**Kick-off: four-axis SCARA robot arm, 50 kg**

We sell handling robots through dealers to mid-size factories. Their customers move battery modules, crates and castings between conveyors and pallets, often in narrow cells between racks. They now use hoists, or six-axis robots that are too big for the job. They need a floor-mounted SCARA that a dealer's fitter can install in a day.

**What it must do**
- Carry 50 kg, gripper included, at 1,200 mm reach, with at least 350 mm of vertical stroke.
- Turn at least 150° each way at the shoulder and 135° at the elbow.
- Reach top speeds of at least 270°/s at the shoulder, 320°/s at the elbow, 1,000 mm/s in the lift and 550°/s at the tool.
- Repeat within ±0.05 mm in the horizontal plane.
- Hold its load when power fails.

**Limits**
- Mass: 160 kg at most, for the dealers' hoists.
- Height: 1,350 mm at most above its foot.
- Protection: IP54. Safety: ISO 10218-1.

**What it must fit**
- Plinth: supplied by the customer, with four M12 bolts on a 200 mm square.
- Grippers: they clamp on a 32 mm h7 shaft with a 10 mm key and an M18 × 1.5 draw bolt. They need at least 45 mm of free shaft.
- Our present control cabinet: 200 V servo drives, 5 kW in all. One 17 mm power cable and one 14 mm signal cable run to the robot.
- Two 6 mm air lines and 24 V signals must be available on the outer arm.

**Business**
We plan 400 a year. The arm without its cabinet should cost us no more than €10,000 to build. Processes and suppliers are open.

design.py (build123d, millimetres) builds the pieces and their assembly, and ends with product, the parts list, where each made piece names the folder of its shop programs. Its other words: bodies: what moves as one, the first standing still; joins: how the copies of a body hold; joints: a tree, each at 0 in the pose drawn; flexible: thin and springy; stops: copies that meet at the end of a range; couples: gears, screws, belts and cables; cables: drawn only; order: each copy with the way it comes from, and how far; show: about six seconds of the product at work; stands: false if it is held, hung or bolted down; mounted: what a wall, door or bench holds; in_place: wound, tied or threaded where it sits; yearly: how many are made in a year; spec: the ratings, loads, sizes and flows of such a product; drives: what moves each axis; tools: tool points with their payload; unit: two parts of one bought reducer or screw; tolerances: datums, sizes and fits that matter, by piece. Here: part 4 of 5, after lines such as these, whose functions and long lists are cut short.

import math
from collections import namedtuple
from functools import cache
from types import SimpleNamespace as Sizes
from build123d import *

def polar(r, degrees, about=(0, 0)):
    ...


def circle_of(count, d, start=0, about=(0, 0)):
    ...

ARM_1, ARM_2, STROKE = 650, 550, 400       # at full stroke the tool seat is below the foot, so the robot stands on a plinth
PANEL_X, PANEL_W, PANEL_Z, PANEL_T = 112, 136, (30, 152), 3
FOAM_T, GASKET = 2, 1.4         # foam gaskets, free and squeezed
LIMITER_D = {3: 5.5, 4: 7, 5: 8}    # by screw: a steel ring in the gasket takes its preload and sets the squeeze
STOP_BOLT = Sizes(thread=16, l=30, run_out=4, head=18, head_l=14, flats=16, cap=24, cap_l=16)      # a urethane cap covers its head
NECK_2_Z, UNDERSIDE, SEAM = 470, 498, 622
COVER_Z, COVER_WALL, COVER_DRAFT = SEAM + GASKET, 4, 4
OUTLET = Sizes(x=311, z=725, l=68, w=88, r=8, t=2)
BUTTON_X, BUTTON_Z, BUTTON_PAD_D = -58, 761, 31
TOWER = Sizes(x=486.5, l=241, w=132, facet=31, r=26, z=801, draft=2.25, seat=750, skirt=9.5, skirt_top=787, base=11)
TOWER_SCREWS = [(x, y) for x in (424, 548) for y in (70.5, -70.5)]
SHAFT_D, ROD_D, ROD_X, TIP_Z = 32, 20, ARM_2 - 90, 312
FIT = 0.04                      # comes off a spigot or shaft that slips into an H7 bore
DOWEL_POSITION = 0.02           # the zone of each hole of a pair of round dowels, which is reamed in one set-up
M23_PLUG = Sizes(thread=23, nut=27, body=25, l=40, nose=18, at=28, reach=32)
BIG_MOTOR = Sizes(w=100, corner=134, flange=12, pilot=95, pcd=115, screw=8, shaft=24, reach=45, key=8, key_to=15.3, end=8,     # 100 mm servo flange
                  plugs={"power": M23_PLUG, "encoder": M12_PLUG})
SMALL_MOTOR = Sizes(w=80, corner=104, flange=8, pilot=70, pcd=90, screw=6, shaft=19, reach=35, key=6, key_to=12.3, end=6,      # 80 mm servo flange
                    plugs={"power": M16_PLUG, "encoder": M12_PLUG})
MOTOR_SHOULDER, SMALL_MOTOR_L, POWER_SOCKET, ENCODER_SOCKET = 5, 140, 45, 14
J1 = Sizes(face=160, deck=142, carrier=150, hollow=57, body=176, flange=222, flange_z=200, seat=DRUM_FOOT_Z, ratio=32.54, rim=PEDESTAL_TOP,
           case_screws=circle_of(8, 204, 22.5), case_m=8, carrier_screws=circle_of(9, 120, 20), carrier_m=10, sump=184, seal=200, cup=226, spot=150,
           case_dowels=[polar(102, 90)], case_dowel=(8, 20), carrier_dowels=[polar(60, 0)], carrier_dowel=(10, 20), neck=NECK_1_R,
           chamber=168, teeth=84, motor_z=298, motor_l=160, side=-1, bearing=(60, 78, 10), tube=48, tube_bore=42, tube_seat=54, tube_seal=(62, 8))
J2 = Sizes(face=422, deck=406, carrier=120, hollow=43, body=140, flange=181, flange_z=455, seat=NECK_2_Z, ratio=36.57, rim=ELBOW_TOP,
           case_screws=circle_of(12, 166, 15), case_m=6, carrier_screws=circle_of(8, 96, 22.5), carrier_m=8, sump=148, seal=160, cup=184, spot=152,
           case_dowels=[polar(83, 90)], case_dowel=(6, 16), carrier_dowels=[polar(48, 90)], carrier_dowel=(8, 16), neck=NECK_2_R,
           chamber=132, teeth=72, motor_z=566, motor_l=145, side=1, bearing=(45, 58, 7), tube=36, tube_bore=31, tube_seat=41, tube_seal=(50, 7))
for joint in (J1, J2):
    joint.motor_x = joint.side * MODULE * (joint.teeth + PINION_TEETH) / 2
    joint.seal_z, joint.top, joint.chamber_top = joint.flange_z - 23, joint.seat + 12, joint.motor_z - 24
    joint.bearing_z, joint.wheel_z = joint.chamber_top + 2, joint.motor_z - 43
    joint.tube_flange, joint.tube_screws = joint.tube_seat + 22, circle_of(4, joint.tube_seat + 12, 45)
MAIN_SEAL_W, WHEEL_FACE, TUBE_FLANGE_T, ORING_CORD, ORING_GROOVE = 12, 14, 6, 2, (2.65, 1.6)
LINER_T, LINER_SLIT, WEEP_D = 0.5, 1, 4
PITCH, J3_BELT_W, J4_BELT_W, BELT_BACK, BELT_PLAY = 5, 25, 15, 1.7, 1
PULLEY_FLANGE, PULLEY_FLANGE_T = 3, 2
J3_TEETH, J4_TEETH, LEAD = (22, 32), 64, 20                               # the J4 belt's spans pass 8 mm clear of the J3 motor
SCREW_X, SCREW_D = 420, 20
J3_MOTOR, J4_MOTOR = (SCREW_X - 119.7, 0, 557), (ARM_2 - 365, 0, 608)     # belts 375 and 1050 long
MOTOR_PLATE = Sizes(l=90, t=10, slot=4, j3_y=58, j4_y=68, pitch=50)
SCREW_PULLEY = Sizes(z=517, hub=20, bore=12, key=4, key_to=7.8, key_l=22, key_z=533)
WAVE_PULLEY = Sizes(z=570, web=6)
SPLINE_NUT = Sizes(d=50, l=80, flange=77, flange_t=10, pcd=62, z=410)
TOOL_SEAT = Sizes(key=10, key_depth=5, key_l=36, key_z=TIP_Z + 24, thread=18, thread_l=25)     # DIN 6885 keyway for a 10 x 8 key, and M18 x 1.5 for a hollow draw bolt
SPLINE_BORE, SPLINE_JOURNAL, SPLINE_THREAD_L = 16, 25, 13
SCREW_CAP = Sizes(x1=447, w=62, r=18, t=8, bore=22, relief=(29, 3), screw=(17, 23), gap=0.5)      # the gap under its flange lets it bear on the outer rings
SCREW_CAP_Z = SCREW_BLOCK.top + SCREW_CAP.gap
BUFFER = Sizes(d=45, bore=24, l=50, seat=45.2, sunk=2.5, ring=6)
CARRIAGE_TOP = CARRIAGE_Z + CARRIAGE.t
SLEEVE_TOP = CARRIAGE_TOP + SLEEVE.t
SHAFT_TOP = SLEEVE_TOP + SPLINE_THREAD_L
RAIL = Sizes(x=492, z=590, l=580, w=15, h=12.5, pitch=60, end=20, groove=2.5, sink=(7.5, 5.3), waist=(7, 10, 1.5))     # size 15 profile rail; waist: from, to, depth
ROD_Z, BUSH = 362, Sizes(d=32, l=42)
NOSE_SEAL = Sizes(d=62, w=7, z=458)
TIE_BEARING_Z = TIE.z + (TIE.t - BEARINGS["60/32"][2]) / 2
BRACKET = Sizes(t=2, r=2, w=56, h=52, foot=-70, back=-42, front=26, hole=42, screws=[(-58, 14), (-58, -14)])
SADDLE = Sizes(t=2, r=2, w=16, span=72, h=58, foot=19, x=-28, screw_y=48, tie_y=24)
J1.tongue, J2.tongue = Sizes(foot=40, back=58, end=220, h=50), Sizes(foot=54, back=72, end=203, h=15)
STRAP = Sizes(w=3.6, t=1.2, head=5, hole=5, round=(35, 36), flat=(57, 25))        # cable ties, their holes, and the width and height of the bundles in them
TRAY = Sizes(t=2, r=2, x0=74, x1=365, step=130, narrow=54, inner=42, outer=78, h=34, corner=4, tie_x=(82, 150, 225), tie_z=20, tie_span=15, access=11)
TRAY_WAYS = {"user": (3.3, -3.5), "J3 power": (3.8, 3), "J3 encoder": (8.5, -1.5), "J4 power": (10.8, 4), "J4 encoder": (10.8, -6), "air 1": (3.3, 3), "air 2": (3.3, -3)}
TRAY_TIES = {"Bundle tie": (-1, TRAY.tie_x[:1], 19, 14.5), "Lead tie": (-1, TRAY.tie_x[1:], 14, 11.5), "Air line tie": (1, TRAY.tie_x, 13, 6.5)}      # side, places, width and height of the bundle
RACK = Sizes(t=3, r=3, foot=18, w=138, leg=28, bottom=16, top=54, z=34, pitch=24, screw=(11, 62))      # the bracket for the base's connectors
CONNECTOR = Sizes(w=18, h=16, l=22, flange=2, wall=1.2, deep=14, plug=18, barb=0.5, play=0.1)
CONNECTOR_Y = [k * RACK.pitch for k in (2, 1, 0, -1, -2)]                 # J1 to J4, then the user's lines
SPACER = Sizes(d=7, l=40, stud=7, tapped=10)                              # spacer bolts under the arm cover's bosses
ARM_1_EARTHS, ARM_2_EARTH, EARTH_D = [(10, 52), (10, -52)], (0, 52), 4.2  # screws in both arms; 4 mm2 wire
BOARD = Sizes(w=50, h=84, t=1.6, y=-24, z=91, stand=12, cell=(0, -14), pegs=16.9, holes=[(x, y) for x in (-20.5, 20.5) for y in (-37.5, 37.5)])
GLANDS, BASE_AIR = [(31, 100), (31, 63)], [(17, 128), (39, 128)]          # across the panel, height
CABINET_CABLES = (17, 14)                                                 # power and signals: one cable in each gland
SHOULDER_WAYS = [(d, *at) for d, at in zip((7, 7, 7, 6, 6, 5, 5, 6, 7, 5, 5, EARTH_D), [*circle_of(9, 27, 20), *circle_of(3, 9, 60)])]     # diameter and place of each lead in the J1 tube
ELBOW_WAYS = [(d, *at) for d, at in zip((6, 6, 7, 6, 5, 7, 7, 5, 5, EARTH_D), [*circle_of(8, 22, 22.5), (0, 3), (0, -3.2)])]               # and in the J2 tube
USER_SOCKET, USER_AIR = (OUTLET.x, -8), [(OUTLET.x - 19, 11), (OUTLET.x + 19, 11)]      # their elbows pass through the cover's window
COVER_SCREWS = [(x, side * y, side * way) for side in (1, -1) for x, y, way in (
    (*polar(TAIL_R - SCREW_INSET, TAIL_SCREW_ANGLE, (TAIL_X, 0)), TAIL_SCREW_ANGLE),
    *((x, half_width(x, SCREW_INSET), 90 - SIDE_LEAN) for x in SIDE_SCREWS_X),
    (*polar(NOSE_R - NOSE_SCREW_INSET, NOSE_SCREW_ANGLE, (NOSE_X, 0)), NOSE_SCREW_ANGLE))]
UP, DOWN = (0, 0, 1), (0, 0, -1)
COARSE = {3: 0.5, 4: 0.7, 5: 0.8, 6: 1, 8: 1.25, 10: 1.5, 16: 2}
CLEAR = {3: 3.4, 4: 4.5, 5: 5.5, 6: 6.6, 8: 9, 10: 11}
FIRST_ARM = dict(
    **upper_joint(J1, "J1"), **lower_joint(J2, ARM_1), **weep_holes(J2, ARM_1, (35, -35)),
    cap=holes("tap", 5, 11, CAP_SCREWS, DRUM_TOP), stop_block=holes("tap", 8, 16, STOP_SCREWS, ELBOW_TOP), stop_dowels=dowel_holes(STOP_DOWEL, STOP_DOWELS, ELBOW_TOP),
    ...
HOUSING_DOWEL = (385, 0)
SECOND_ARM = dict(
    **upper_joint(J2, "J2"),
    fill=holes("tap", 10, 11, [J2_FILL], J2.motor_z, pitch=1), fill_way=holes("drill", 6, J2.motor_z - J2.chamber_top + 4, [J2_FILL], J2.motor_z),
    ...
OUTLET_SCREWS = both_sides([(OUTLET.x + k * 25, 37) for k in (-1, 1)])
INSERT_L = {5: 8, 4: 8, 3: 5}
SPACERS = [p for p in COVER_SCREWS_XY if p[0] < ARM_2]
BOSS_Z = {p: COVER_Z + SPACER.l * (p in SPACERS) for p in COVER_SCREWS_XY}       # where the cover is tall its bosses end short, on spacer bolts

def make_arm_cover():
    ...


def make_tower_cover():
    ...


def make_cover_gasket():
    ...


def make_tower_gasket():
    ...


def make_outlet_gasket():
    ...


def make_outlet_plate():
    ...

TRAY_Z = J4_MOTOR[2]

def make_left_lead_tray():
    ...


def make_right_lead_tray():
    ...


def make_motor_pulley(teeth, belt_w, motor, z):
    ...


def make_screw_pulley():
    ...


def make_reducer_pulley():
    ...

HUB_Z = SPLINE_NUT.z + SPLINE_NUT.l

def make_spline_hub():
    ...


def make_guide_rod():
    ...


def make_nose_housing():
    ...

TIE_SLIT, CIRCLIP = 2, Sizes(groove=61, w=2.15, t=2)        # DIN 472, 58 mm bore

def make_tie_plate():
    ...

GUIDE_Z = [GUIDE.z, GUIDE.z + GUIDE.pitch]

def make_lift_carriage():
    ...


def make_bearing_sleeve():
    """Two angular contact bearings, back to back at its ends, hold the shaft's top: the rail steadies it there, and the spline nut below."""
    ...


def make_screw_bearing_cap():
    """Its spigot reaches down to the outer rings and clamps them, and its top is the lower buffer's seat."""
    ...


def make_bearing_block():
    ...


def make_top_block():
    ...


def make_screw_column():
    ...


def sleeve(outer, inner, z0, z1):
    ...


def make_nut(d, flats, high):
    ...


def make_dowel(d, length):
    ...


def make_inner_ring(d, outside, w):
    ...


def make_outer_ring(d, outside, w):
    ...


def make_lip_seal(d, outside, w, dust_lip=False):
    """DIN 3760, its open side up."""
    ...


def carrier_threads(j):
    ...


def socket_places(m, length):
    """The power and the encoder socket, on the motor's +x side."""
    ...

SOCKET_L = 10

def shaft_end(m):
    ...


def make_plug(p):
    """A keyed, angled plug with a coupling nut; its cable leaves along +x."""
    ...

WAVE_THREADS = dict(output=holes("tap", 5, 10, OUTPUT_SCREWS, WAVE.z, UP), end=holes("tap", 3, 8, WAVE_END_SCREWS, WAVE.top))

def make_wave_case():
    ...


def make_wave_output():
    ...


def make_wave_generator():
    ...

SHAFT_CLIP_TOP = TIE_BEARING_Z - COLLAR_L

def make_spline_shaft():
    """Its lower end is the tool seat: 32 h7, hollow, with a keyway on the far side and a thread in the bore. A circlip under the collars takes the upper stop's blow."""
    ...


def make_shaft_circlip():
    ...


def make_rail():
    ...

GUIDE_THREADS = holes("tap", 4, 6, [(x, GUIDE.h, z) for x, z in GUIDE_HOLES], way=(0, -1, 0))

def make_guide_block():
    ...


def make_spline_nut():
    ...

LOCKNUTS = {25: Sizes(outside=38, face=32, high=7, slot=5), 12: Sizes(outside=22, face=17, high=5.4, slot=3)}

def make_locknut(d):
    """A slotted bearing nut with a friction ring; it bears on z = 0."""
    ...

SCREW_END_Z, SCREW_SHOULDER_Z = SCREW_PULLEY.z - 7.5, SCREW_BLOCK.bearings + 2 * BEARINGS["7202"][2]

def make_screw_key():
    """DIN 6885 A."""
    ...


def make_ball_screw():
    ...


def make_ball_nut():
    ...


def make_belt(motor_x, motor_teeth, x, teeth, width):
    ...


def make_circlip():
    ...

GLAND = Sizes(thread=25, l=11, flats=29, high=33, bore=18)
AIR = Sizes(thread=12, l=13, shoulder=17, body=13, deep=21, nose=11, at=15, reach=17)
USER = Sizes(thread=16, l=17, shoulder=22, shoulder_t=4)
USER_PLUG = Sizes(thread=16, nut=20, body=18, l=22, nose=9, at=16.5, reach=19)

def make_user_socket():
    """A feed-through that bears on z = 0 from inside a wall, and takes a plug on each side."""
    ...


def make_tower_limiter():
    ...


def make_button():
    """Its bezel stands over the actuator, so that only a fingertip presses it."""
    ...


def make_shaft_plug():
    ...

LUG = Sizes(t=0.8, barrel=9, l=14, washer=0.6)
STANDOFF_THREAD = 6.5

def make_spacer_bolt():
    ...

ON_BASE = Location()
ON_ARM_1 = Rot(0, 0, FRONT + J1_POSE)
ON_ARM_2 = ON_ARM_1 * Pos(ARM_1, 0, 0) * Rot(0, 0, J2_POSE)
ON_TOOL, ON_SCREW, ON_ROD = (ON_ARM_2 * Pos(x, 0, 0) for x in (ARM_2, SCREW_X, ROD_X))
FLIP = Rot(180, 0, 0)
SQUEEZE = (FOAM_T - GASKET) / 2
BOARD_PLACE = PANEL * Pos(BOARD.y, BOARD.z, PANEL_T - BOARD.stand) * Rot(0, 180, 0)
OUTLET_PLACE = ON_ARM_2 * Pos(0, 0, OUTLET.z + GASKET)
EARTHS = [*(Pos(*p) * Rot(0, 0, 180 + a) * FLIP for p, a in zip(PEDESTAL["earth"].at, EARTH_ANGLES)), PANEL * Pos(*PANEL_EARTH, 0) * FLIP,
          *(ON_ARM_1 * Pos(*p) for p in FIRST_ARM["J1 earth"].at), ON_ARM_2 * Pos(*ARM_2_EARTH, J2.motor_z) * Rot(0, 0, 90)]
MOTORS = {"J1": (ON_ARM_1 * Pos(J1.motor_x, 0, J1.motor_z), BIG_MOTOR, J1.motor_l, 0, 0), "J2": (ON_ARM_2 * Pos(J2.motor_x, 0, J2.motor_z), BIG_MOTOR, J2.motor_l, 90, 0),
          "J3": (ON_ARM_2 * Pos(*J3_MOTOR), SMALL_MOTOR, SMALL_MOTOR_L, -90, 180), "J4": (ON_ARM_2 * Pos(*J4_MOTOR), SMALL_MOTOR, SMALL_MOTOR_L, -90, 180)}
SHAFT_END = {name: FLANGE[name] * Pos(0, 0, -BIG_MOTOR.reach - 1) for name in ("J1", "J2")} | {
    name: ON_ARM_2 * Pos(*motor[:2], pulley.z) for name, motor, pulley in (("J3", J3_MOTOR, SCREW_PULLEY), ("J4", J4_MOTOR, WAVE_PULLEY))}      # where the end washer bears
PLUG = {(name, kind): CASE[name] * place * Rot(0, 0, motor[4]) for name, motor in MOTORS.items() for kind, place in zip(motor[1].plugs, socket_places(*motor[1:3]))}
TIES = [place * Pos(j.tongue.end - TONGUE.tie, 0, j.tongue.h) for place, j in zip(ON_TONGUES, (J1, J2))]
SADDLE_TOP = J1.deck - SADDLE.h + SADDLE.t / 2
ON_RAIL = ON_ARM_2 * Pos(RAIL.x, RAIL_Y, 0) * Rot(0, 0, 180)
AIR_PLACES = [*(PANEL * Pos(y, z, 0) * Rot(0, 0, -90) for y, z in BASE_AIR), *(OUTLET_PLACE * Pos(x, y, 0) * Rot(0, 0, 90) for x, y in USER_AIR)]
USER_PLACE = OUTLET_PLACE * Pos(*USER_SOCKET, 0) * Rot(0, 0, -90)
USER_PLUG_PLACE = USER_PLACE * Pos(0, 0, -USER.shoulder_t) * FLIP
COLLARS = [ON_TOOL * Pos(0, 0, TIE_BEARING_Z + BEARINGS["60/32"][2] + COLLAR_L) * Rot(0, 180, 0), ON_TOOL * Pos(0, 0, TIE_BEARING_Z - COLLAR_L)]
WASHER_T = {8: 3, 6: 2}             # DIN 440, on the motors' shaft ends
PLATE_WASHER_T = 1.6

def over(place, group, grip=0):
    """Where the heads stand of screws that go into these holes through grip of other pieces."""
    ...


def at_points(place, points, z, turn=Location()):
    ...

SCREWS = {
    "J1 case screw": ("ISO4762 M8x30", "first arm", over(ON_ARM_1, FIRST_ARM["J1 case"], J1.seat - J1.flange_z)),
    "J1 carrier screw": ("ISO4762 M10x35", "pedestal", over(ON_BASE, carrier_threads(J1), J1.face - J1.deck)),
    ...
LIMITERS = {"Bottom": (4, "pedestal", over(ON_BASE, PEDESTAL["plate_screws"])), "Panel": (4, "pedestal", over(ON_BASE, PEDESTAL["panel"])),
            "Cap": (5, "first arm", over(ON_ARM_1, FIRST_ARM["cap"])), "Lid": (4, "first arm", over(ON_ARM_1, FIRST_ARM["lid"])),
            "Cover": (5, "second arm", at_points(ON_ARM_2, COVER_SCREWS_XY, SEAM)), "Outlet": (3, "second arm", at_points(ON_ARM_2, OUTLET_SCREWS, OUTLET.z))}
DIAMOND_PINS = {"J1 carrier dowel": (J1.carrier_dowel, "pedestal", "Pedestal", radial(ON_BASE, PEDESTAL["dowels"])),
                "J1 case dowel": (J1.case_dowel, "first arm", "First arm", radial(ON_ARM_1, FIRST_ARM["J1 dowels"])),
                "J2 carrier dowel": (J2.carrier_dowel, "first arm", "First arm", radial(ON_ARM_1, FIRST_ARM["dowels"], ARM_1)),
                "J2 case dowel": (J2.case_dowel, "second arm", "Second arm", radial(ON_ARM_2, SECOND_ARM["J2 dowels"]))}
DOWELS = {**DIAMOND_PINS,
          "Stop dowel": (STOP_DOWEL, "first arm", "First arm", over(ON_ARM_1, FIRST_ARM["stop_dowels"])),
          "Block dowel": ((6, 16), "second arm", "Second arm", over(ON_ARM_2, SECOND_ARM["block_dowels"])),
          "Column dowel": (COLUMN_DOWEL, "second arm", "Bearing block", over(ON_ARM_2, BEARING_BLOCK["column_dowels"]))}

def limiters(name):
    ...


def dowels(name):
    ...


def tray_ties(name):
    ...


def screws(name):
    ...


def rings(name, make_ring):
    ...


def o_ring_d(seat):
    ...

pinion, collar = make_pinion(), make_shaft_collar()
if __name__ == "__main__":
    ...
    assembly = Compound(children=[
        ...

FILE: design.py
        *[place * sleeve(12, 6.4, 0, PLATE_WASHER_T) for plate, tray in (("j3_plate", 0), ("j4_plate", TRAY.t)) for place in over(ON_ARM_2, SECOND_ARM[plate], MOTOR_PLATE.t + tray)],  # Plate washer
        ON_ARM_2 * make_left_lead_tray(),  # Left lead tray-1
        ON_ARM_2 * make_right_lead_tray(),  # Right lead tray-1
        *tray_ties("Bundle tie"),  # Bundle tie
        *tray_ties("Lead tie"),  # Lead tie
        *tray_ties("Air line tie"),  # Air line tie
        SHAFT_END["J3"] * make_motor_pulley(J3_TEETH[0], J3_BELT_W, J3_MOTOR, SCREW_PULLEY.z),  # J3 motor pulley-1
        SHAFT_END["J4"] * make_motor_pulley(J4_TEETH, J4_BELT_W, J4_MOTOR, WAVE_PULLEY.z),  # J4 motor pulley-1

        *[SHAFT_END[name] * sleeve(22, 6.6, -WASHER_T[6], 0) for name in ("J3", "J4")],  # Pulley washer
        ON_ARM_2 * Pos(0, 0, SCREW_PULLEY.z + PULLEY_FLANGE_T + BELT_PLAY) * make_belt(J3_MOTOR[0], J3_TEETH[0], SCREW_X, J3_TEETH[1], J3_BELT_W),  # J3 belt-1
        ON_ARM_2 * Pos(0, 0, WAVE_PULLEY.z + PULLEY_FLANGE_T + BELT_PLAY) * make_belt(J4_MOTOR[0], J4_TEETH, ARM_2, J4_TEETH, J4_BELT_W),  # J4 belt-1
        ON_SCREW * Pos(0, 0, SCREW_PULLEY.z) * make_screw_pulley(),  # Screw pulley-1
        ON_SCREW * Pos(0, 0, SCREW_PULLEY.z) * FLIP * make_locknut(SCREW_PULLEY.bore),  # Screw locknut-1
        ON_SCREW * make_ball_screw(),  # Ball screw-1
        ON_SCREW * make_screw_key(),  # Screw key-1
        ON_SCREW * Pos(0, 0, CARRIAGE_TOP) * FLIP * make_ball_nut(),  # Ball nut-1
        ON_ARM_2 * make_bearing_block(),  # Bearing block-1
        ON_SCREW * Pos(0, 0, SCREW_CAP_Z) * make_screw_bearing_cap(),  # Screw bearing cap-1
        ON_SCREW * Pos(0, 0, SCREW_CAP_Z + SCREW_CAP.t - BUFFER.sunk) * sleeve(BUFFER.d, BUFFER.bore, 0, BUFFER.l),  # Lower buffer-1
        ON_ARM_2 * make_screw_column(),  # Screw column-1
        ON_RAIL * Pos(0, 0, RAIL.z) * make_rail(),  # Guide rail-1
        *[ON_RAIL * Pos(0, 0, z) * make_guide_block() for z in GUIDE_Z],  # Guide block
        ON_ARM_2 * make_top_block(),  # Top block-1
        ON_ARM_2 * make_lift_carriage(),  # Lift carriage-1
        ON_ARM_2 * make_bearing_sleeve(),  # Bearing sleeve-1
        ON_TOOL * make_wave_case(),  # J4 reducer case-1
        ON_TOOL * make_wave_output(),  # J4 reducer output-1
        ON_TOOL * make_wave_generator(),  # J4 wave generator-1
        ON_TOOL * Pos(0, 0, WAVE_PULLEY.z) * make_reducer_pulley(),  # Reducer pulley-1
        ON_TOOL * Pos(0, 0, HUB_Z) * make_spline_hub(),  # Spline hub-1
        ON_TOOL * make_spline_nut(),  # Spline nut-1
        ON_TOOL * make_spline_shaft(),  # Spline shaft-1
        ON_TOOL * Pos(0, 0, SLEEVE_TOP) * make_locknut(SPLINE_JOURNAL),  # Shaft locknut-1
        ON_TOOL * Pos(0, 0, SHAFT_TOP) * make_shaft_plug(),  # Shaft plug-1
        ON_ARM_2 * make_nose_housing(),  # Nose housing-1
        ON_ARM_2 * Pos(*HOUSING_DOWEL, UNDERSIDE - 8) * make_dowel(5, 14),  # Housing dowel-1
        ON_TOOL * Pos(0, 0, NOSE_SEAL.z) * make_lip_seal(SPLINE_NUT.d, NOSE_SEAL.d, NOSE_SEAL.w),  # Nose seal-1
        ON_ROD * Pos(0, 0, UNDERSIDE - BUSH.l) * sleeve(BUSH.d, ROD_D + FIT, 0, BUSH.l),  # Rod bush-1
        ON_TOOL * Pos(0, 0, SPLINE_NUT.z - BUFFER.ring) * sleeve(SPLINE_NUT.d + 1, SHAFT_D + 0.4, 0, BUFFER.ring),  # Upper buffer-1
        ON_ROD * Pos(0, 0, ROD_Z) * make_guide_rod(),  # Guide rod-1
        *[place * collar for place in COLLARS],  # Shaft collar
        ON_TOOL * Pos(0, 0, SHAFT_CLIP_TOP) * make_shaft_circlip(),  # Shaft circlip-1
        ON_ARM_2 * make_tie_plate(),  # Tie plate-1
        ON_TOOL * Pos(0, 0, TIE_BEARING_Z - CIRCLIP.t) * make_circlip(),  # Tie circlip-1
        ON_ARM_2 * Pos(0, 0, SEAM - SQUEEZE) * make_cover_gasket(),  # Cover gasket-1
        ON_ARM_2 * make_arm_cover(),  # Arm cover-1
        *[ON_ARM_2 * Pos(*p, z) * FLIP * sleeve(6, 5, -INSERT_L[5], 0) for p, z in BOSS_Z.items()],  # Cover insert
        *[place * make_spacer_bolt() for place in at_points(ON_ARM_2, SPACERS, COVER_Z)],  # Spacer bolt
        *[place * sleeve(5, 4, -INSERT_L[4], 0) for place in at_points(ON_ARM_2, TOWER_SCREWS, TOWER.seat)],  # Tower insert
        *[place * sleeve(4, 3, -INSERT_L[3], 0) for place in at_points(ON_ARM_2, OUTLET_SCREWS, OUTLET.z)],  # Outlet insert
        ON_ARM_2 * Pos(0, 0, OUTLET.z - SQUEEZE) * make_outlet_gasket(),  # Outlet gasket-1
        OUTLET_PLACE * make_outlet_plate(),  # Outlet plate-1
        USER_PLACE * make_user_socket(),  # User socket-1
        USER_PLUG_PLACE * make_plug(USER_PLUG),  # User plug-1
        USER_PLACE * Pos(0, 0, OUTLET.t) * make_nut(USER.thread, 20, 5),  # Socket nut-1
        ON_ARM_2 * Pos(BUTTON_X, 0, BUTTON_Z) * make_button(),  # Brake button-1
        ON_ARM_2 * Pos(BUTTON_X, 0, BUTTON_Z - COVER_WALL - 3) * make_nut(16, 18, 3),  # Button nut-1
        ON_ARM_2 * Pos(0, 0, TOWER.seat - SQUEEZE) * make_tower_gasket(),  # Tower gasket-1
        ON_ARM_2 * make_tower_cover(),  # Tower cover-1
        *limiters("Bottom"),  # Bottom limiter
        *limiters("Panel"),  # Panel limiter
        *limiters("Cap"),  # Cap limiter
        *limiters("Lid"),  # Lid limiter
        *limiters("Cover"),  # Cover limiter
        *[place * make_tower_limiter() for place in at_points(ON_ARM_2, TOWER_SCREWS, TOWER.seat)],  # Tower limiter
        *limiters("Outlet"),  # Outlet limiter
        *dowels("J1 carrier dowel"),  # J1 carrier dowel
        *dowels("J1 case dowel"),  # J1 case dowel
        *dowels("J2 carrier dowel"),  # J2 carrier dowel
        *dowels("J2 case dowel"),  # J2 case dowel
        *dowels("Stop dowel"),  # Stop dowel
        *dowels("Block dowel"),  # Block dowel
        *dowels("Column dowel"),  # Column dowel
        *rings("J1 gear bearing", make_inner_ring),  # J1 gear bearing inner ring
        *rings("J1 gear bearing", make_outer_ring),  # J1 gear bearing outer ring
        *rings("J2 gear bearing", make_inner_ring),  # J2 gear bearing inner ring
        *rings("J2 gear bearing", make_outer_ring),  # J2 gear bearing outer ring
        *rings("Screw bearing", make_inner_ring),  # Screw bearing inner ring
        *rings("Screw bearing", make_outer_ring),  # Screw bearing outer ring
        *rings("Top bearing", make_inner_ring),  # Top bearing inner ring
        *rings("Top bearing", make_outer_ring),  # Top bearing outer ring
        *rings("Carriage bearing", make_inner_ring),  # Carriage bearing inner ring
        *rings("Carriage bearing", make_outer_ring),  # Carriage bearing outer ring
        *rings("Tie bearing", make_inner_ring),  # Tie bearing inner ring
        *rings("Tie bearing", make_outer_ring),  # Tie bearing outer ring
        *screws("J1 case screw"),  # J1 case screw
        *screws("J1 carrier screw"),  # J1 carrier screw
        *screws("J1 tube screw"),  # J1 tube screw
        *screws("J1 motor screw"),  # J1 motor screw
        *screws("J1 pinion screw"),  # J1 pinion screw
        *screws("J1 tongue screw"),  # J1 tongue screw
        *screws("Earth screw"),  # Earth screw
        *screws("First arm earth screw"),  # First arm earth screw
        *screws("Second arm earth screw"),  # Second arm earth screw
        *screws("Connector bracket screw"),  # Connector bracket screw
        *screws("Bottom plate screw"),  # Bottom plate screw
        *screws("Panel screw"),  # Panel screw
        *screws("Board screw"),  # Board screw
        *screws("Cap screw"),  # Cap screw
        *screws("Stop block screw"),  # Stop block screw
        *screws("Lid screw"),  # Lid screw
        *screws("J1 saddle screw"),  # J1 saddle screw
        *screws("J2 tongue screw"),  # J2 tongue screw
        *screws("J2 case screw"),  # J2 case screw
        *screws("J2 carrier screw"),  # J2 carrier screw
        *screws("J2 tube screw"),  # J2 tube screw
        *screws("J2 motor screw"),  # J2 motor screw
        *screws("J2 pinion screw"),  # J2 pinion screw
        *screws("J2 bracket screw"),  # J2 bracket screw
        *screws("J3 motor screw"),  # J3 motor screw
        *screws("J3 plate screw"),  # J3 plate screw
        *screws("J3 pulley screw"),  # J3 pulley screw
        *screws("J4 motor screw"),  # J4 motor screw
        *screws("J4 plate screw"),  # J4 plate screw
        *screws("J4 pulley screw"),  # J4 pulley screw
        *screws("J4 case screw"),  # J4 case screw
        *screws("J4 output screw"),  # J4 output screw
        *screws("J4 input screw"),  # J4 input screw
        *screws("Spline nut screw"),  # Spline nut screw
        *screws("Block screw"),  # Block screw
        *screws("Block cap screw"),  # Block cap screw
        *screws("Column screw"),  # Column screw
        *screws("Rail screw"),  # Rail screw
        *screws("Guide screw"),  # Guide screw
        *screws("Ball nut screw"),  # Ball nut screw
        *screws("Sleeve screw"),  # Sleeve screw
        *screws("Rod screw"),  # Rod screw
        *screws("Tie clamp screw"),  # Tie clamp screw
        *screws("Collar screw"),  # Collar screw
        *screws("Housing screw"),  # Housing screw
        *screws("Housing plug"),  # Housing plug
        *screws("Cover screw"),  # Cover screw
        *screws("Tower screw"),  # Tower screw
        *screws("Outlet screw"),  # Outlet screw
    ])


# ---------------------------------------------------------------- harness
def spot(body, place, point, way):
    """A cable's point and direction, given in the frame of a link or a part."""
    origin = place.position
    return [body, [round(v, 2) for v in (place * Pos(*point)).position], [round(v, 3) for v in (place * Pos(*way)).position - origin]]


def base(point, way):
    return spot("pedestal", ON_BASE, point, way)


def upper(point, way):
    return spot("first arm", ON_ARM_1, point, way)


def fore(point, way):
    return spot("second arm", ON_ARM_2, point, way)


AHEAD, BACK, LEFT, RIGHT = (1, 0, 0), (-1, 0, 0), (0, 1, 0), (0, -1, 0)
OUTSIDE_X, INSIDE_X = PANEL_X + GASKET + PANEL_T + GLAND.high, PANEL_X + GASKET + PANEL_T - GLAND.l
BOARD_PLUGS = {"cabinet": (0, -36), "J1": (-12, 20), "J2": (12, 20), "J3": (-12, 8), "J4": (12, 8)}


def cabinet_cable(gland):
    y, z = GLANDS[gland]
    return {"d": CABINET_CABLES[gland], "finish": "black rubber", "through": [base((OUTSIDE_X, y, z), BACK), base((INSIDE_X, y, z), BACK)]}


def from_gland(gland, dy, dz):
    """The cable's sheath ends inside the gland, and its leads fan out."""
    y, z = GLANDS[gland]
    return [base((INSIDE_X, y + dy, z + dz), BACK)]


def service_loop(y):
    """Slack, so that the panel can be drawn out to reach the plugs and the cell."""
    aside = GLANDS[0][0] - y
    return [base((50, y + 0.5 * aside, 122), (-1, -aside / 150, 0)), base((27, y + 0.2 * aside, 100), (0, -aside / 150, -1)), base((52, y, 78), AHEAD), base((76, y, 56), DOWN), base((54, y, RACK.z), BACK)]


def to_connector(finish, d, start, k):
    y = CONNECTOR_Y[k]
    return {"d": d, "finish": finish, "through": [*start, *service_loop(y), base((RACK.t + CONNECTOR.plug, y, RACK.z), BACK)]}


def from_connector(k):
    return [base((RACK.t - CONNECTOR.l, CONNECTOR_Y[k], RACK.z), BACK)]


def under_bracket(x, y):
    """Down from a loop that is slack for the panel too, then along the floor."""
    return [base((x, y, 44), DOWN), base((x - 24, y, 18), BACK), base((0, y, RACK.bottom - 4), BACK)]


def from_board(name, y):
    return [spot("pedestal", BOARD_PLACE, (*BOARD_PLUGS[name], BOARD.t), UP), base((60, y, 112), BACK), base((42, y, 92), DOWN), *under_bracket(70, y)]


def from_air(k):
    y = (12, 36)[k]
    return [spot("pedestal", AIR_PLACES[k], (AIR.reach, 0, -AIR.at), AHEAD), base((76, y, 86), BACK), *under_bracket(52, y)]


def on_lug(k, way):
    return spot(("pedestal", "first arm", "second arm")[(k > 3) + (k > 5)], EARTHS[k], (LUG.barrel, 0, LUG.l - 2), way)


def through_shoulder(x, y):
    """Back over the saddle, where it is tied, up the J1 tube, and out to its tie on the tongue. The bundle is straight with J1 at zero."""
    return [base((-72 - x / 3, -2 * y, 64), UP), base((SADDLE.x, -1.8 * y, SADDLE_TOP + STRAP.flat[1] / 2 + x / 2), (1, 0, 0.25 + x / 40)),
            base((-x, -y, J1.deck - TUBE_FLANGE_T), UP), base((-x, -y, J1.deck + 20), UP), upper((x, y, J1.motor_z + 8), UP), upper((62, y, 372 - x), AHEAD),
            spot("first arm", TIES[0], (0, y, STRAP.round[1] / 2 - x), AHEAD)]


def through_elbow(x, y):
    """Along the first arm to its tie under the tongue, and up the J2 tube to the grommet over it."""
    return [spot("first arm", TIES[1], (0, 1.2 * y, STRAP.round[1] / 2 + 1.2 * x), BACK), upper((ARM_1 - 42, y, 371 - x), AHEAD),
            upper((ARM_1 + x, y, J2.deck - 2), UP), upper((ARM_1 + x, y, J2.deck + 20), UP), fore((x, y, J2.motor_z + 10), UP), fore((x, y, J2.motor_z + BRACKET.h + 4), UP)]


def back_to_drum(y, z, to):
    """It turns back in the beam, past the tie."""
    return [upper((J1.tongue.end + 32, y / 2, (z + 366) / 2), (0, y / 60, 1)), upper((J1.tongue.end - 10, y, z), BACK), upper((to, y, z), BACK)]


def into(body, place, p, below=False):
    return spot(body, place, (p.reach, 0, -p.at if below else p.at), BACK)


def into_plug(name, kind):
    return into("first arm" if name == "J1" else "second arm", PLUG[name, kind], MOTORS[name][1].plugs[kind])


def along_tray(x, side, z, way, ties=len(TRAY.tie_x)):
    """Out of the grommet, in an arch round the J2 motor, and through its ties on a tray."""
    off, up = TRAY_WAYS[way]
    return [fore((x - 4, side * 46, z), (0.35, side, 0)), *(fore((at, side * (TRAY.outer - TRAY.t - off), TRAY_Z + TRAY.tie_z + up), AHEAD) for at in TRAY.tie_x[:ties])]


def outlet_bow(side, z, x):
    """Slack over the tray, so that the outlet plate lifts clear of the cover and its leads can be pulled off."""
    return [fore((x + 14, side * 72, z), AHEAD), fore((x + 52, side * 66, (z + 704) / 2), UP), fore((x + 23, side * 52, 704), BACK)]


def earth_coil():
    """Loose turns beside the plugs: when the panel is drawn out, the earth is the last conductor to go taut."""
    coil = Plane((44, 68, 60), x_dir=AHEAD, z_dir=RIGHT).location
    return [spot("pedestal", coil, (*polar(22, 180 + 90 * k), 1.5 * k), (*polar(1, 270 + 90 * k), 0.04)) for k in range(7)]


def button_coil():
    """Loose turns in the tail let the cover lift clear of the column before the button is unplugged."""
    return [fore((*polar(40, 90 * k, (BUTTON_X - 8, 0)), 638 + 4.5 * k), (*polar(1, 90 * k + 90), 0.07)) for k in range(1, 11)]


def lead(finish, start, way_1, way_2=None, end=lambda x, y: []):
    d, x1, y1 = SHOULDER_WAYS[way_1]
    _, x2, y2 = ELBOW_WAYS[way_2 or 0]
    return {"d": d, "finish": finish, "through": start + through_shoulder(x1, y1) + ([] if way_2 is None else through_elbow(x2, y2)) + end(x2, y2)}


def earth_wire(*through):
    return {"d": EARTH_D, "finish": EARTH, "through": list(through)}


POWER, SIGNAL, TUBING, EARTH = "orange rubber", "green rubber", "blue plastic", "green-yellow rubber"
# Inside the robot each lead is a set of loose, fine-stranded ETFE cores in a greased braid, made to twist. Each joint twists them over 420 mm or more between two ties,
# 360 degrees a metre at most, in a PTFE liner. A lead goes through the tubes with bare crimped contacts, which then latch into its socket in the base.
# Rails, all from the control cabinet, which holds the four drives, the brake outputs and the stop circuit:
#   3 x 200 V from the drives, in one screened cable by the upper gland, then by a 40 A connector for each motor: J1 2 kW, 12 A (36 peak), 4 x 1.5 mm2;
#     J2 1.5 kW, 9 A (27 peak), 4 x 1.5 mm2, both to 40 A plugs; J3 and J4 750 W, 4.4 A (13 peak), 4 x 0.75 mm2, to 20 A plugs
#   24 V, 0.4 A for each of the J3 and J4 brakes: two more cores of their power leads; the guarded release button on the cover branches from J3's, and feeds its brake from a third core,
#     which is live only through a contact of the relay that shorts J3's windings: released, 50 kg sink at 50 mm/s, and stop when the button is let go
#   5 V, 0.6 A and four data pairs for the encoders: by the lower gland to the encoder board, then one lead from the board to each motor
#   3.6 V, 0.1 mA from the board's lithium cell, for the encoders' turn counters; a 0.47 F capacitor keeps them for half an hour while the cell is changed
#   user's 24 V signals, 2 A: by the lower gland and a connector to the socket on the cover; two 6 mm air lines from the panel to the cover
#   earth: 4 mm2 to the pedestal, and from there to the panel's stud, the first arm and the second arm; and a core of each power lead to its motor
#   the lids and the shoulder cap cover only sleeved leads and an earthed motor; the cabinet fuses every rail but the cell's, which has a resistor and a diode
# The stop button gives a category 1 stop: the drives brake all axes, then torque goes off and the J3 and J4 brakes drop. Whenever torque is off, or power fails,
# normally closed relays short the windings of all four motors through resistors, which brakes them.
# The ranges are safety-rated soft limits (ISO 10218-1). The stop circuit watches place and speed on two channels, and cuts the torque if J1 or J2 nears its limit faster than
# the shorted windings can stop it there: from top speed J1 needs 80 degrees and J2 35. So J1 meets its stop only with the limits off for setting, at 250 mm/s at the tool (3 J),
# and then pushes with its drive's peak, 9.3 kN; the bolt bears 17. The pads of J2 hold it from top speed too.
CABLES = [
    cabinet_cable(0), cabinet_cable(1),
    *(to_connector(POWER, 7, from_gland(0, *at), k) for k, at in enumerate(circle_of(4, 10, 45))),
    to_connector("grey rubber", 6, from_gland(1, -3.5, 0), 4),
    {"d": 7, "finish": SIGNAL, "through": [*from_gland(1, 3.5, 0), base((70, 8, 58), RIGHT), spot("pedestal", BOARD_PLACE, (*BOARD_PLUGS["cabinet"], BOARD.t), DOWN)]},
    lead(POWER, from_connector(0), 8, end=lambda x, y: [*back_to_drum(62, 412, 26), into_plug("J1", "power")]),
    lead(SIGNAL, from_board("J1", -8), 9, end=lambda x, y: [*back_to_drum(46, 426, 100), upper((10, 46, 442), BACK), into_plug("J1", "encoder")]),
    lead(POWER, from_connector(1), 1, 2, lambda x, y: [fore((0, 46, 660), (0.3, 1, 0.3)), into_plug("J2", "power")]),
    lead(SIGNAL, from_board("J2", -34), 10, 8, lambda x, y: [fore((0, 30, 682), (0.2, 1, 0.8)), into_plug("J2", "encoder")]),
    lead(POWER, from_connector(2), 0, 5, lambda x, y: [*along_tray(x, -1, 654, "J3 power"), into_plug("J3", "power")]),
    lead(SIGNAL, from_board("J3", -14), 5, 4, lambda x, y: [*along_tray(x, -1, 662, "J3 encoder"), into_plug("J3", "encoder")]),
    lead(POWER, from_connector(3), 2, 6, lambda x, y: [*along_tray(x, -1, 662, "J4 power", 1), into_plug("J4", "power")]),
    lead(SIGNAL, from_board("J4", -40), 6, 7, lambda x, y: [*along_tray(x, -1, 648, "J4 encoder", 1), into_plug("J4", "encoder")]),
    lead("grey rubber", from_connector(4), 7, 3,
         lambda x, y: [*along_tray(x, -1, 652, "user"), *outlet_bow(-1, 626, USER_SOCKET[0]), into("second arm", USER_PLUG_PLACE, USER_PLUG)]),
    *(lead(TUBING, from_air(k), 3 + k, k, lambda x, y, k=k: [*along_tray(x, 1, 648, f"air {k + 1}"), *outlet_bow(1, 632 - 7 * k, USER_AIR[k][0]),
                                                             into("second arm", AIR_PLACES[2 + k], AIR, True)]) for k in (0, 1)),
    earth_wire(on_lug(0, UP), *earth_coil(), base((INSIDE_X, *GLANDS[0]), AHEAD)),
    earth_wire(on_lug(1, UP), base((22, -68, 60), DOWN), base((52, -66, 18), AHEAD), base((82, -20, 18), LEFT), base((72, 10, 62), UP), on_lug(3, DOWN)),
    lead(EARTH, [on_lug(2, UP), base((-50, 40, 60), DOWN), base((-60, 16, 40), (-0.5, -1, 0))], 11, end=lambda x, y: [*back_to_drum(54, 372, 60), on_lug(4, DOWN)]),
    earth_wire(on_lug(5, UP), upper((60, -50, 360), AHEAD), upper((300, -30, 372), AHEAD), *through_elbow(*ELBOW_WAYS[9][1:]), fore((0, 30, 636), LEFT), on_lug(6, DOWN)),
    {"d": 4, "finish": "black rubber", "through": [fore((*ELBOW_WAYS[5][1:], J2.motor_z + BRACKET.h + 4), UP), *button_coil(), fore((BUTTON_X, 0, BUTTON_Z - 26), UP)]},
]


# ---------------------------------------------------------------- product
def copies(name, count=None):
    return [f"{name}-{k + 1}" for k in range(count or len(SCREWS[name][2]))]


def one(*names):
    return [name if name[-1].isdigit() and name[-2] == "-" else f"{name}-1" for name in names]


def screws_of(body):
    return [copy for name, (_, on, _) in SCREWS.items() if on == body for copy in copies(name)]


def dowels_of(name):
    return copies(name, len(DOWELS[name][3]))


def dowels_on(body):
    return [copy for name, (_, on, _, _) in DOWELS.items() if on == body for copy in dowels_of(name)]


def limiters_of(gasket):
    return copies(f"{gasket} limiter", len(LIMITERS[gasket][2]))


def limiters_on(body):
    return [copy for gasket, (_, on, _) in LIMITERS.items() if on == body for copy in limiters_of(gasket)]


def ties_on(*sides):
    return [copy for name, (side, places, _, _) in TRAY_TIES.items() if side in (sides or (1, -1)) for copy in copies(name, len(places))]


def made(name, material, finish, **more):
    return {name: {"folder": name.lower().replace(" ", "_"), "material": material, "finish": finish, **more}}


def bought(name, finish, material, grams=None, threads=()):
    return {"bought": name, "finish": finish, "material": material, **({"grams": grams} if grams else {}), **({"threads": list(threads)} if threads else {})}


def thread(male, d, pitch, start, end):
    return {"male": male, "d": d, "pitch": pitch, "from": list(start), "to": list(end)}


def upright(male, d, pitch, z0, z1):
    return [thread(male, d, pitch, (0, 0, z0), (0, 0, z1))]


def tapped(group):
    return [thread(False, group.d, group.pitch, p, Vector(p) + Vector(group.way) * group.depth) for p in group.at]


def servo(name, title, m, length, case_grams, rotor_grams):
    sockets = [thread(True, plug.thread, 1, place.position, (place * Pos(0, 0, SOCKET_L)).position) for place, plug in zip(socket_places(m, length), m.plugs.values())]
    return {name: bought(title, "black paint", "aluminium", case_grams, sockets), f"{name} rotor": bought(title, "steel", "steel", rotor_grams, tapped(shaft_end(m)))}


def cycloidal(name, j, title, case_grams, carrier_grams, gear_grams):
    return {f"{name} reducer case": bought(title, "blackened steel", "steel", case_grams), f"{name} centre gear": bought(title, "steel", "hardened steel", gear_grams),
            f"{name} reducer carrier": bought(title, "steel", "steel", carrier_grams, tapped(carrier_threads(j))),
            f"{name} main seal": bought(f"radial shaft seal with dust lip {j.body}x{j.seal}x{MAIN_SEAL_W}", "black rubber", "rubber NBR"),
            f"{name} tube liner": {**bought(f"slit PTFE sleeve {j.tube_bore} x {LINER_T}, flared at both ends", "white plastic", "PTFE"), "flexible": True},
            f"{name} tube seal": bought(f"radial shaft seal {j.tube}x{j.tube_seal[0]}x{j.tube_seal[1]}", "black rubber", "rubber NBR"),
            f"{name} case ring": {"bought": f"ORING {o_ring_d(j.body)}x{ORING_CORD}", "material": "rubber NBR"},
            f"{name} tube ring": {"bought": f"ORING {o_ring_d(j.tube_seat)}x{ORING_CORD}", "material": "rubber NBR"}}


def bearing(name, title, grams=(None, None)):
    return {f"{name} {side} ring": bought(title, "steel", "bearing steel", g) if g else {"bought": title} for side, g in zip(("inner", "outer"), grams)}


def ring_pair(name, k=1):
    return [f"{name} inner ring-{k}", f"{name} outer ring-{k}"]


def point(place, z=0):
    return [round(v, 3) for v in (place * Pos(0, 0, z)).position]


def close_holes(*groups):
    """Holes for a pair of round dowels, which go in only if their distance is held."""
    return {"features": [{"at": list(Vector(p) + 2 * Vector(h.way)), "size": "H7", "position": DOWEL_POSITION} for h in groups for p in h.at]}


def hinge(name, on, moves, place, z, **more):
    return {"name": name, "type": "hinge", "on": on, "moves": moves, "at": point(place, z), "axis": UP, **more}


def put(names, way=UP, travel=60, place=ON_BASE):
    return {"put": one(*names) if isinstance(names, tuple) else names, "from": [round(v, 4) for v in (place * Pos(*way)).position - place.position], "travel": travel}


def first(*names):
    return {"put": one(*names)}


def fit(name, travel=40):
    """A set of screws, along their own axis."""
    return put(copies(name), UP, travel, SCREWS[name][2][0])


def column_screws(start, end=None):
    return put(copies("Column screw")[start:end], LEFT, 40, ON_ARM_2)


def group(name, *steps):
    return {"group": name, "steps": list(steps)}


def press_dowels(name, travel=40):
    return put(dowels_of(name), UP, travel, DOWELS[name][3][0])


def earth_steps(name, lugs, travel):
    place = SCREWS[name][2][0]
    return [*(put([f"{part}-{k}" for k in lugs], UP, travel, place) for part in ("Earth lock washer", "Earth lug")), fit(name, travel)]


def plugs(name):
    k = list(MOTORS).index(name) + 1
    return put((f"Large power plug-{k}" if k < 3 else f"Power plug-{k - 2}", f"Encoder plug-{k}"), UP, 12, PLUG[name, "power"])


def joint_steps(name, link_copy, *harness):
    """The gear case of a link: reducer, seal, what holds the harness, and motor."""
    return [first(link_copy), press_dowels(f"{name} case dowel"), put([f"@{name} reducer"], DOWN, 160), fit(f"{name} case screw"),
            put((f"{name} tube seal",), UP, 200), *harness, put([f"@{name} servo"], UP, 260), fit(f"{name} motor screw", 200)]


def joint_groups(name, k):
    return [group(f"{name} reducer", first(f"{name} reducer case", f"{name} reducer carrier", f"{name} centre gear"), put((f"{name} case ring",), UP, 100),
                  put(ring_pair(f"{name} gear bearing"), UP, 30)),
            group(f"{name} servo", first(f"{name} motor", f"{name} motor rotor"), put((f"Pinion-{k}",), DOWN), put((f"Pinion washer-{k}",), DOWN), fit(f"{name} pinion screw"), plugs(name)),
            group(f"{name} tube", first(f"{name} cable tube"), put((f"{name} tube liner",), UP, 180), put((f"{name} tube ring",), UP, 180))]


def belt_motor(name, k):
    return group(f"{name} servo", first(f"Braked motor-{k}", f"Braked motor rotor-{k}"), put((f"{name} motor plate",), DOWN), fit(f"{name} motor screw", 150),
                 put((f"{name} motor pulley",), DOWN), put((f"Pulley washer-{k}",), DOWN), fit(f"{name} pulley screw"))


def belt(name):
    """It is slipped over the flanges while the motor stands forward in its slots."""
    return {"put": one(name), "in_place": "threaded"}


def along(names, *path, place=ON_BASE):
    return {"put": one(*names), "path": [[round(v, 3) for v in (place * Pos(*move)).position - place.position] for move in path]}


WHITE, FOAM = "#f1f1f3 paint", "#c9cacd foam"
WAVE_UNIT, BALL_SCREW_UNIT, SPLINE_UNIT = "hollow strain wave reducer, size 32, 30:1, with crossed-roller output bearing", "ball screw 20 x 20, ground, with flanged nut", "ball spline 32, hollow, with flanged nut"
LIFT_RATIO = 360 / LEAD
OUTSIDE_SCREWS = [f"{name} screw" for name in ("J1 case", "J2 case", "Bottom plate", "Panel", "Cap", "Stop block", "Lid", "Housing", "Cover", "Tower", "Outlet")]
MOTOR_LEADS = "panel connector with crimp contacts, 4 power and 3 brake poles, 630 V 40 A, latched and coded"
USER_LEADS = "panel connector with crimp contacts, 19 poles, 60 V 2 A, latched and coded"

product = {
    "name": "Four-axis SCARA robot, 50 kg, 1200 mm",
    "yearly": 400,
    "pieces": {
        **made("Pedestal", "cast iron", WHITE), **made("First arm", "aluminium A356", WHITE, threads=tapped(FIRST_ARM["stop_bolt"])),
        **made("Shoulder cap", "aluminium A356", WHITE),
        **made("Second arm", "aluminium A356", WHITE), **made("Arm cover", "PC-ABS", "#f1f1f3 plastic"), **made("Tower cover", "PC-ABS", "#f1f1f3 plastic"),
        **made("Nose housing", "aluminium 6061-T6", "#2fa3ab paint"), **made("Stop block", "aluminium 6061-T6", WHITE),
        **made("Connector panel", "steel DC01", WHITE), **made("Bottom plate", "steel DC01", "zinc steel"), **made("Elbow lid", "aluminium 5052-H32", WHITE),
        **made("Outlet plate", "aluminium 5052-H32", WHITE), **made("Harness bracket", "steel DC01", "zinc steel"), **made("Harness saddle", "steel DC01", "zinc steel"),
        **made("J1 harness tongue", "steel DC01", "zinc steel"), **made("J2 harness tongue", "steel DC01", "zinc steel"), **made("Connector bracket", "steel DC01", "zinc steel"),
        **made("Left lead tray", "aluminium 5052-H32", "aluminium"), **made("Right lead tray", "aluminium 5052-H32", "aluminium"),
        **made("J1 stop bolt", "alloy steel 42CrMo4", "blackened steel", threads=upright(True, STOP_BOLT.thread, COARSE[STOP_BOLT.thread], STOP_BOLT.l, STOP_BOLT.run_out)),
        **made("Screw column", "aluminium 6061-T6", "aluminium"), **made("Encoder board", "FR4", "green"),
        **{name: piece for joint in (*LIMITERS, "Tower") for name, piece in made(f"{joint} gasket", "foam", FOAM).items()},
        "Tower limiter": bought("flanged compression limiter for M4, 8 long", "stainless steel", "stainless steel"),
        **{f"{joint} limiter": bought(f"spacer ring {CLEAR[screw]} x {LIMITER_D[screw]} x {GASKET}", "stainless steel", "stainless steel") for joint, (screw, _, _) in LIMITERS.items()},
        **made("J1 cable tube", "steel C45", "blackened steel"), **made("J2 cable tube", "steel C45", "blackened steel"),
        **{name: piece for title in ("Reducer pulley", "J3 motor plate", "J4 motor plate", "Bearing block", "Top block", "Lift carriage", "Bearing sleeve", "Screw bearing cap")
           for name, piece in made(title, "aluminium 6061-T6", "aluminium").items()},
        **made("Spline hub", "steel C45", "blackened steel"), **made("Shaft collar", "steel C45", "zinc steel"), **made("Tie plate", "steel C45", "zinc steel"),
        **made("Guide rod", "hardened shaft steel", "chrome"),
        **cycloidal("J1", J1, "hollow cycloidal reducer, size 50C, 32.54:1, with main bearings and centre gear", 5600, 9000, 1600),
        **cycloidal("J2", J2, "hollow cycloidal reducer, size 27C, 36.57:1, with main bearings and centre gear", 3400, 5100, 1200),
        **servo("J1 motor", "AC servo motor 200 V 2 kW, 6.4 N m, 6000 rpm, with shaft seal, absolute encoder and thermal protector", BIG_MOTOR, J1.motor_l, 4100, 1500),
        **servo("J2 motor", "AC servo motor 200 V 1.5 kW, 4.9 N m, 6000 rpm, with shaft seal, absolute encoder and thermal protector", BIG_MOTOR, J2.motor_l, 3400, 1300),
        **servo("Braked motor", "AC servo motor 200 V 750 W, 2.4 N m, 6000 rpm, with 24 V spring brake of 4 N m, absolute encoder and thermal protector", SMALL_MOTOR, SMALL_MOTOR_L, 2400, 700),

        "Pinion": bought("ground input gear for the cycloidal reducers, module 1.5, 30 teeth, 24 mm bore with keyway", "steel", "hardened steel"),
        "J3 motor pulley": bought("HTD pulley 22-5M-25, two flanges, 19 mm bore with keyway", "blackened steel", "steel"),
        "Screw pulley": bought("HTD pulley 32-5M-25, two flanges, 12 mm bore with keyway", "blackened steel", "steel"),
        "J4 motor pulley": bought("HTD pulley 64-5M-15, two flanges, 19 mm bore with keyway", "aluminium", "aluminium"),
        "Guide rail": bought("profile guide rail, size 15, 580 long, with two reference edges", "steel", "hardened steel", 810),
        "Guide block": bought("ball guide block, size 15, lightly preloaded, 8 kN dynamic, 16 kN static, with two reference edges and wipers", "steel", "hardened steel", 170, tapped(GUIDE_THREADS)),
        "J4 reducer case": bought(WAVE_UNIT, "blackened steel", "steel", 1500),
        "J4 reducer output": bought(WAVE_UNIT, "steel", "steel", 1050, tapped(WAVE_THREADS["output"])),
        "J4 wave generator": bought(WAVE_UNIT, "steel", "steel", 600, tapped(WAVE_THREADS["end"])),
        "Ball screw": bought(BALL_SCREW_UNIT, "steel", "hardened steel", 1320, upright(True, SCREW_PULLEY.bore, 1, SCREW_END_Z, SCREW_PULLEY.z + 2)),
        "Ball nut": bought(BALL_SCREW_UNIT, "steel", "hardened steel", 380), "Screw key": bought("parallel key DIN 6885 A 4x4x22", "steel", "steel"),
        "Spline shaft": bought(SPLINE_UNIT, "chrome", "hardened steel", 3620, upright(True, SPLINE_JOURNAL, 1.5, SHAFT_TOP, SLEEVE_TOP - 2)
                               + upright(False, TOOL_SEAT.thread, 1.5, TIP_Z, TIP_Z + TOOL_SEAT.thread_l)),
        "Shaft circlip": {**bought("circlip DIN 471 32x1.5", "blackened steel", "spring steel"), "flexible": True},
        "Spline nut": bought(SPLINE_UNIT, "chrome", "hardened steel", 900),
        "Shaft locknut": bought("self-locking bearing nut M25 x 1.5", "steel", "steel", 25, upright(False, SPLINE_JOURNAL, 1.5, 0, LOCKNUTS[SPLINE_JOURNAL].high)),
        "Screw locknut": bought("self-locking bearing nut M12 x 1", "steel", "steel", 8, upright(False, SCREW_PULLEY.bore, 1, 0, LOCKNUTS[SCREW_PULLEY.bore].high)),
        **bearing("J1 gear bearing", "ball bearing 6812", (35, 70)), **bearing("J2 gear bearing", "ball bearing 6809", (14, 26)),
        **bearing("Screw bearing", "angular contact ball bearing 7202-B-2RS, universally matched", (16, 29)),
        **bearing("Carriage bearing", "angular contact ball bearing 7005-B-2RS", (28, 47)),
        **bearing("Top bearing", "BEARING 6001"), **bearing("Tie bearing", "ball bearing 60/32-2RS", (40, 90)),
        "Rod bush": bought("linear ball bush LM20UU, with wipers", "steel", "bearing steel", 100), "Tie circlip": {**bought("circlip DIN 472 58x2", "blackened steel", "spring steel"), "flexible": True},
        "Nose seal": bought("radial shaft seal 50x62x7", "black rubber", "rubber NBR"),
        "Upper buffer": bought("urethane buffer ring 51x32x6", "black rubber", "TPU"),
        "Lower buffer": bought("cellular urethane buffer ring 45x24x50, 120 J", "black rubber", "TPU", 35),
        "Stop cap": bought("urethane bumper cap 24 x 16, 18 mm bore", "#f1f1f3 rubber", "TPU"), "Stop pad": bought("urethane bumper pad 39x21x26, 95 Shore A", "#f1f1f3 rubber", "TPU"),
        "J3 belt": bought("toothed belt HTD 375-5M-25", "black rubber", "rubber CR", 40), "J4 belt": bought("toothed belt HTD 1050-5M-15", "black rubber", "rubber CR", 60),
        "Large power plug": bought("angled motor power plug M23, keyed, 630 V 40 A", "nickel", "zinc", 120, upright(False, M23_PLUG.thread, 1, 2, SOCKET_L)),
        "Motor lead socket": bought(MOTOR_LEADS, "black plastic", "PA6", 12), "Motor lead plug": bought(MOTOR_LEADS, "black plastic", "PA6", 14),
        "User lead socket": bought(USER_LEADS, "black plastic", "PA6", 8), "User lead plug": bought(USER_LEADS, "black plastic", "PA6", 10),
        "Power plug": bought("angled motor power plug M16, keyed, 630 V 20 A", "nickel", "zinc", 45, upright(False, 16, 1, 2, SOCKET_L)),
        "Encoder plug": bought("angled encoder plug M12, keyed, 8 poles", "nickel", "zinc", 20, upright(False, 12, 1, 2, SOCKET_L)),
        "Gland": bought("cable gland M25 x 1.5, IP68", "chrome", "brass", 60, upright(True, GLAND.thread, 1.5, 0, -GLAND.l)),
        "Power gland seal": bought("seal for an M25 gland, for a 17 mm cable", "grey rubber", "rubber NBR"),
        "Signal gland seal": bought("seal for an M25 gland, for a 14 mm cable", "grey rubber", "rubber NBR"),
        "Earth lug": bought("angled ring terminal M5, for 4 to 6 mm2", "tin", "copper"), "Earth lock washer": bought("serrated lock washer DIN 6798 A5.3", "zinc steel", "spring steel"),
        "Earth stud": {"bought": "STUD M5x12"}, "Earth nut": {"bought": "ISO4032 M5"},
        "Shaft plug": bought("blanking plug for a 16 mm bore", "black rubber", "rubber NBR"),
        "Gland nut": bought("gland locknut M25 x 1.5", "nickel", "brass", 9, upright(False, GLAND.thread, 1.5, 0, 4)),
        "Air coupling": bought("bulkhead push-in elbow for 6 mm tube, M12 x 1, with sealing ring", "nickel", "brass", 20, upright(True, AIR.thread, 1, 0, AIR.l)),
        "Coupling nut": bought("bulkhead nut M12 x 1", "nickel", "brass", 3, upright(False, AIR.thread, 1, 0, 4)),
        "User socket": bought("panel feed-through M16, 19 poles, 60 V 2 A, IP67", "nickel", "zinc", 30,
                              upright(True, USER.thread, 1, 0, USER.l) + upright(True, USER.thread, 1, -USER.shoulder_t, -USER.shoulder_t - SOCKET_L)),
        "User plug": bought("angled plug M16, keyed, 19 poles, 60 V 2 A", "nickel", "zinc", 25, upright(False, USER.thread, 1, 2, SOCKET_L)),
        "Socket nut": bought("panel nut M16 x 1, 20 across flats", "nickel", "brass", 5, upright(False, USER.thread, 1, 0, 5)),
        "Brake button": bought("lit push button 16 mm, momentary, with guard bezel, 24 V 2 A, IP65, with plug-in lead", "stainless steel", "stainless steel", 15, upright(True, 16, 1, 0, -14)),
        "Button nut": bought("panel nut M16 x 1, 18 across flats", "nickel", "brass", 2, upright(False, 16, 1, 0, 3)),
        "Drain plug": bought("screw plug DIN 908 M10x1, with sealing ring", "zinc steel", "steel", 7, upright(True, 10, 1, 0, -8)),
        "Grease plug": bought("screw plug DIN 906 M10x1", "zinc steel", "steel", 4, upright(True, 10, 1, 0, -8)),
        "Standoff": bought("blind self-clinching standoff M3, 12 long", "zinc steel", "steel", 1, upright(False, 3, 0.5, BOARD.stand, BOARD.stand - STANDOFF_THREAD)),
        "Spacer bolt": bought("round spacer bolt M5, 40 long, male and female", "nickel", "brass", 12,
                              upright(False, 5, 0.8, 0, SPACER.tapped) + upright(True, 5, 0.8, SPACER.l + SPACER.stud, SPACER.l)),
        **{f"{name} tie": {**bought(f"cable tie {length} x {STRAP.w}", "black plastic", "PA6"), "flexible": True}
           for name, length in (("Tongue", 150), ("Saddle", 200), ("Bundle", 100), ("Lead", 100), ("Air line", 100))},
        "J2 grommet": bought(f"split grommet for a 42 mm hole, {len(ELBOW_WAYS)} cables", "black rubber", "rubber NBR"),
        "Pinion washer": bought("washer DIN 440 M8", "zinc steel", "steel"), "Pulley washer": bought("washer DIN 440 M6", "zinc steel", "steel"), "Plate washer": {"bought": "ISO7089 M6"},
        **{name: bought(f"diamond locating pin {d} x {length}, with collar and m6 press-fit shank", "steel", "hardened steel") if name in DIAMOND_PINS else {"bought": f"ISO2338 {d}x{length}"}
           for name, ((d, length), _, _, _) in DOWELS.items()}, "Housing dowel": {"bought": "ISO2338 5x14"},
        "Cover insert": {"bought": "INSERT M5x8"}, "Tower insert": {"bought": "INSERT M4x8"}, "Outlet insert": {"bought": "INSERT M3x5"},
        **{name: {"bought": standard, **({"finish": "zinc steel"} if name in OUTSIDE_SCREWS else {})} for name, (standard, _, _) in SCREWS.items()},
    },
    "bodies": {
        "pedestal": one("Pedestal"),
        "first arm": one("First arm", "J1 reducer case", "J1 case ring", "J1 tube seal", "J1 gear bearing outer ring", "J1 motor", "Large power plug", "Encoder plug", "J1 harness tongue",
                         "J2 harness tongue", "Cap gasket", "Shoulder cap", "J1 stop bolt", "Stop cap", "Stop block", "Lid gasket", "Elbow lid", "J2 main seal", "J2 reducer carrier",
                         "J2 cable tube", "J2 tube liner", "J2 tube ring") + copies("Grease plug", 2) + copies("Stop pad", 2) + copies("Tongue tie", 2)
        + copies("Earth lug", 6)[4:] + copies("Earth lock washer", 6)[4:] + dowels_on("first arm") + limiters_on("first arm") + screws_of("first arm"),
        "second arm": one("Second arm", "J2 reducer case", "J2 case ring", "J2 tube seal", "J2 gear bearing outer ring", "J2 motor", "Large power plug-2", "Harness bracket", "J2 grommet",
                          "J3 motor plate", "J4 motor plate", "Left lead tray", "Right lead tray", "J3 belt", "J4 belt",
                          "Bearing block", "Screw bearing cap", "Lower buffer", "Screw column", "Guide rail", "Top block",
                          "Top bearing outer ring", "J4 reducer case", "Nose housing", "Housing dowel", "Nose seal", "Rod bush", "Cover gasket", "Arm cover", "Outlet gasket", "Outlet plate",
                          "User socket", "User plug", "Socket nut", "Brake button", "Button nut", "Tower gasket", "Tower cover", "Grease plug-3", "Earth lug-7", "Earth lock washer-7")
        + copies("Braked motor", 2) + copies("Power plug", 2) + copies("Encoder plug", 4)[1:] + copies("Plate washer", 8) + copies("Tower limiter", 4) + ties_on()
        + copies("Screw bearing outer ring", 2) + copies("Air coupling", 4)[2:] + copies("Coupling nut", 4)[2:] + copies("Cover insert", len(COVER_SCREWS))
        + copies("Tower insert", 4) + copies("Outlet insert", 4) + copies("Spacer bolt", len(SPACERS)) + dowels_on("second arm") + limiters_on("second arm") + screws_of("second arm"),
        "carriage": one("Lift carriage", "Bearing sleeve", "Ball nut", "Guide rod", "Tie plate", "Tie circlip", "Tie bearing outer ring") + copies("Guide block", 2)
        + copies("Carriage bearing outer ring", 2) + screws_of("carriage"),
        "tool shaft": one("Spline shaft", "Shaft locknut", "Shaft plug", "Shaft circlip", "Tie bearing inner ring") + copies("Shaft collar", 2) + copies("Carriage bearing inner ring", 2)
        + screws_of("tool shaft"),
        **{f"{name} centre gear": one(f"{name} centre gear", f"{name} gear bearing inner ring") for name in ("J1", "J2")},
        **{f"{name} rotor": one(f"{name} motor rotor", f"Pinion-{k}", f"Pinion washer-{k}") + screws_of(f"{name} rotor") for k, name in ((1, "J1"), (2, "J2"))},
        **{f"{name} rotor": one(f"Braked motor rotor-{k}", f"{name} motor pulley", f"Pulley washer-{k}") + screws_of(f"{name} rotor") for k, name in ((1, "J3"), (2, "J4"))},
        "ball screw": one("Ball screw", "Screw key", "Screw pulley", "Screw locknut", "Top bearing inner ring") + copies("Screw bearing inner ring", 2),
        "spline hub": one("J4 reducer output", "Spline hub", "Spline nut", "Upper buffer") + screws_of("spline hub"),
        "wave generator": one("J4 wave generator", "Reducer pulley") + screws_of("wave generator"),
    },
    "joins": [
        *([*one(a, b), "press"] for a, b in (
            ("J1 main seal", "Pedestal"), ("J1 tube seal", "First arm"), ("J2 main seal", "First arm"), ("J2 tube seal", "Second arm"), ("Nose seal", "Nose housing"),
            ("J1 gear bearing outer ring", "First arm"), ("J1 gear bearing inner ring", "J1 centre gear"), ("J2 gear bearing outer ring", "Second arm"),
            ("J2 gear bearing inner ring", "J2 centre gear"), ("Top bearing inner ring", "Ball screw"), ("Carriage bearing outer ring-1", "Bearing sleeve"),
            ("Carriage bearing outer ring-2", "Bearing sleeve"), ("Shaft plug", "Spline shaft"), ("Housing dowel", "Nose housing"),
            ("J2 grommet", "Harness bracket"))),
        *([*one(f"{name} tube liner", f"{name} cable tube"), "snap"] for name in ("J1", "J2")),
        *([*one(a, b), "tie"] for a, b in (("Saddle tie", "Harness saddle"), ("Tongue tie-1", "J1 harness tongue"), ("Tongue tie-2", "J2 harness tongue"))),
        *([tie, f"{name} lead tray-1", "tie"] for name, side in (("Left", 1), ("Right", -1)) for tie in ties_on(side)),
        *([copy, f"{seat}-1", "press"] for name, (_, _, seat, _) in DOWELS.items() for copy in dowels_of(name)),
        *([copy, "Connector bracket-1", "snap"] for copy in copies("Motor lead socket", 4) + one("User lead socket")),
        ["Stop cap-1", "J1 stop bolt-1", "glue"], *([copy, "Stop block-1", "glue"] for copy in copies("Stop pad", 2)),
        ["Power gland seal-1", "Gland-1", "press"], ["Signal gland seal-1", "Gland-2", "press"],       # the gland's dome nut squeezes them onto the cables
        *([copy, "Connector panel-1", "press"] for copy in copies("Standoff", 4) + one("Earth stud")),     # clinched: the sheet flows into a groove under the head
        *([copy, "Arm cover-1", "press"] for copy in copies("Cover insert", len(COVER_SCREWS)) + copies("Tower insert", 4) + copies("Outlet insert", 4)),     # knurled and melted in
        ["Upper buffer-1", "Spline nut-1", "glue"], ["Lower buffer-1", "Screw bearing cap-1", "glue"], ["Tie plate-1", "Guide rod-1", "clamp"],
    ],
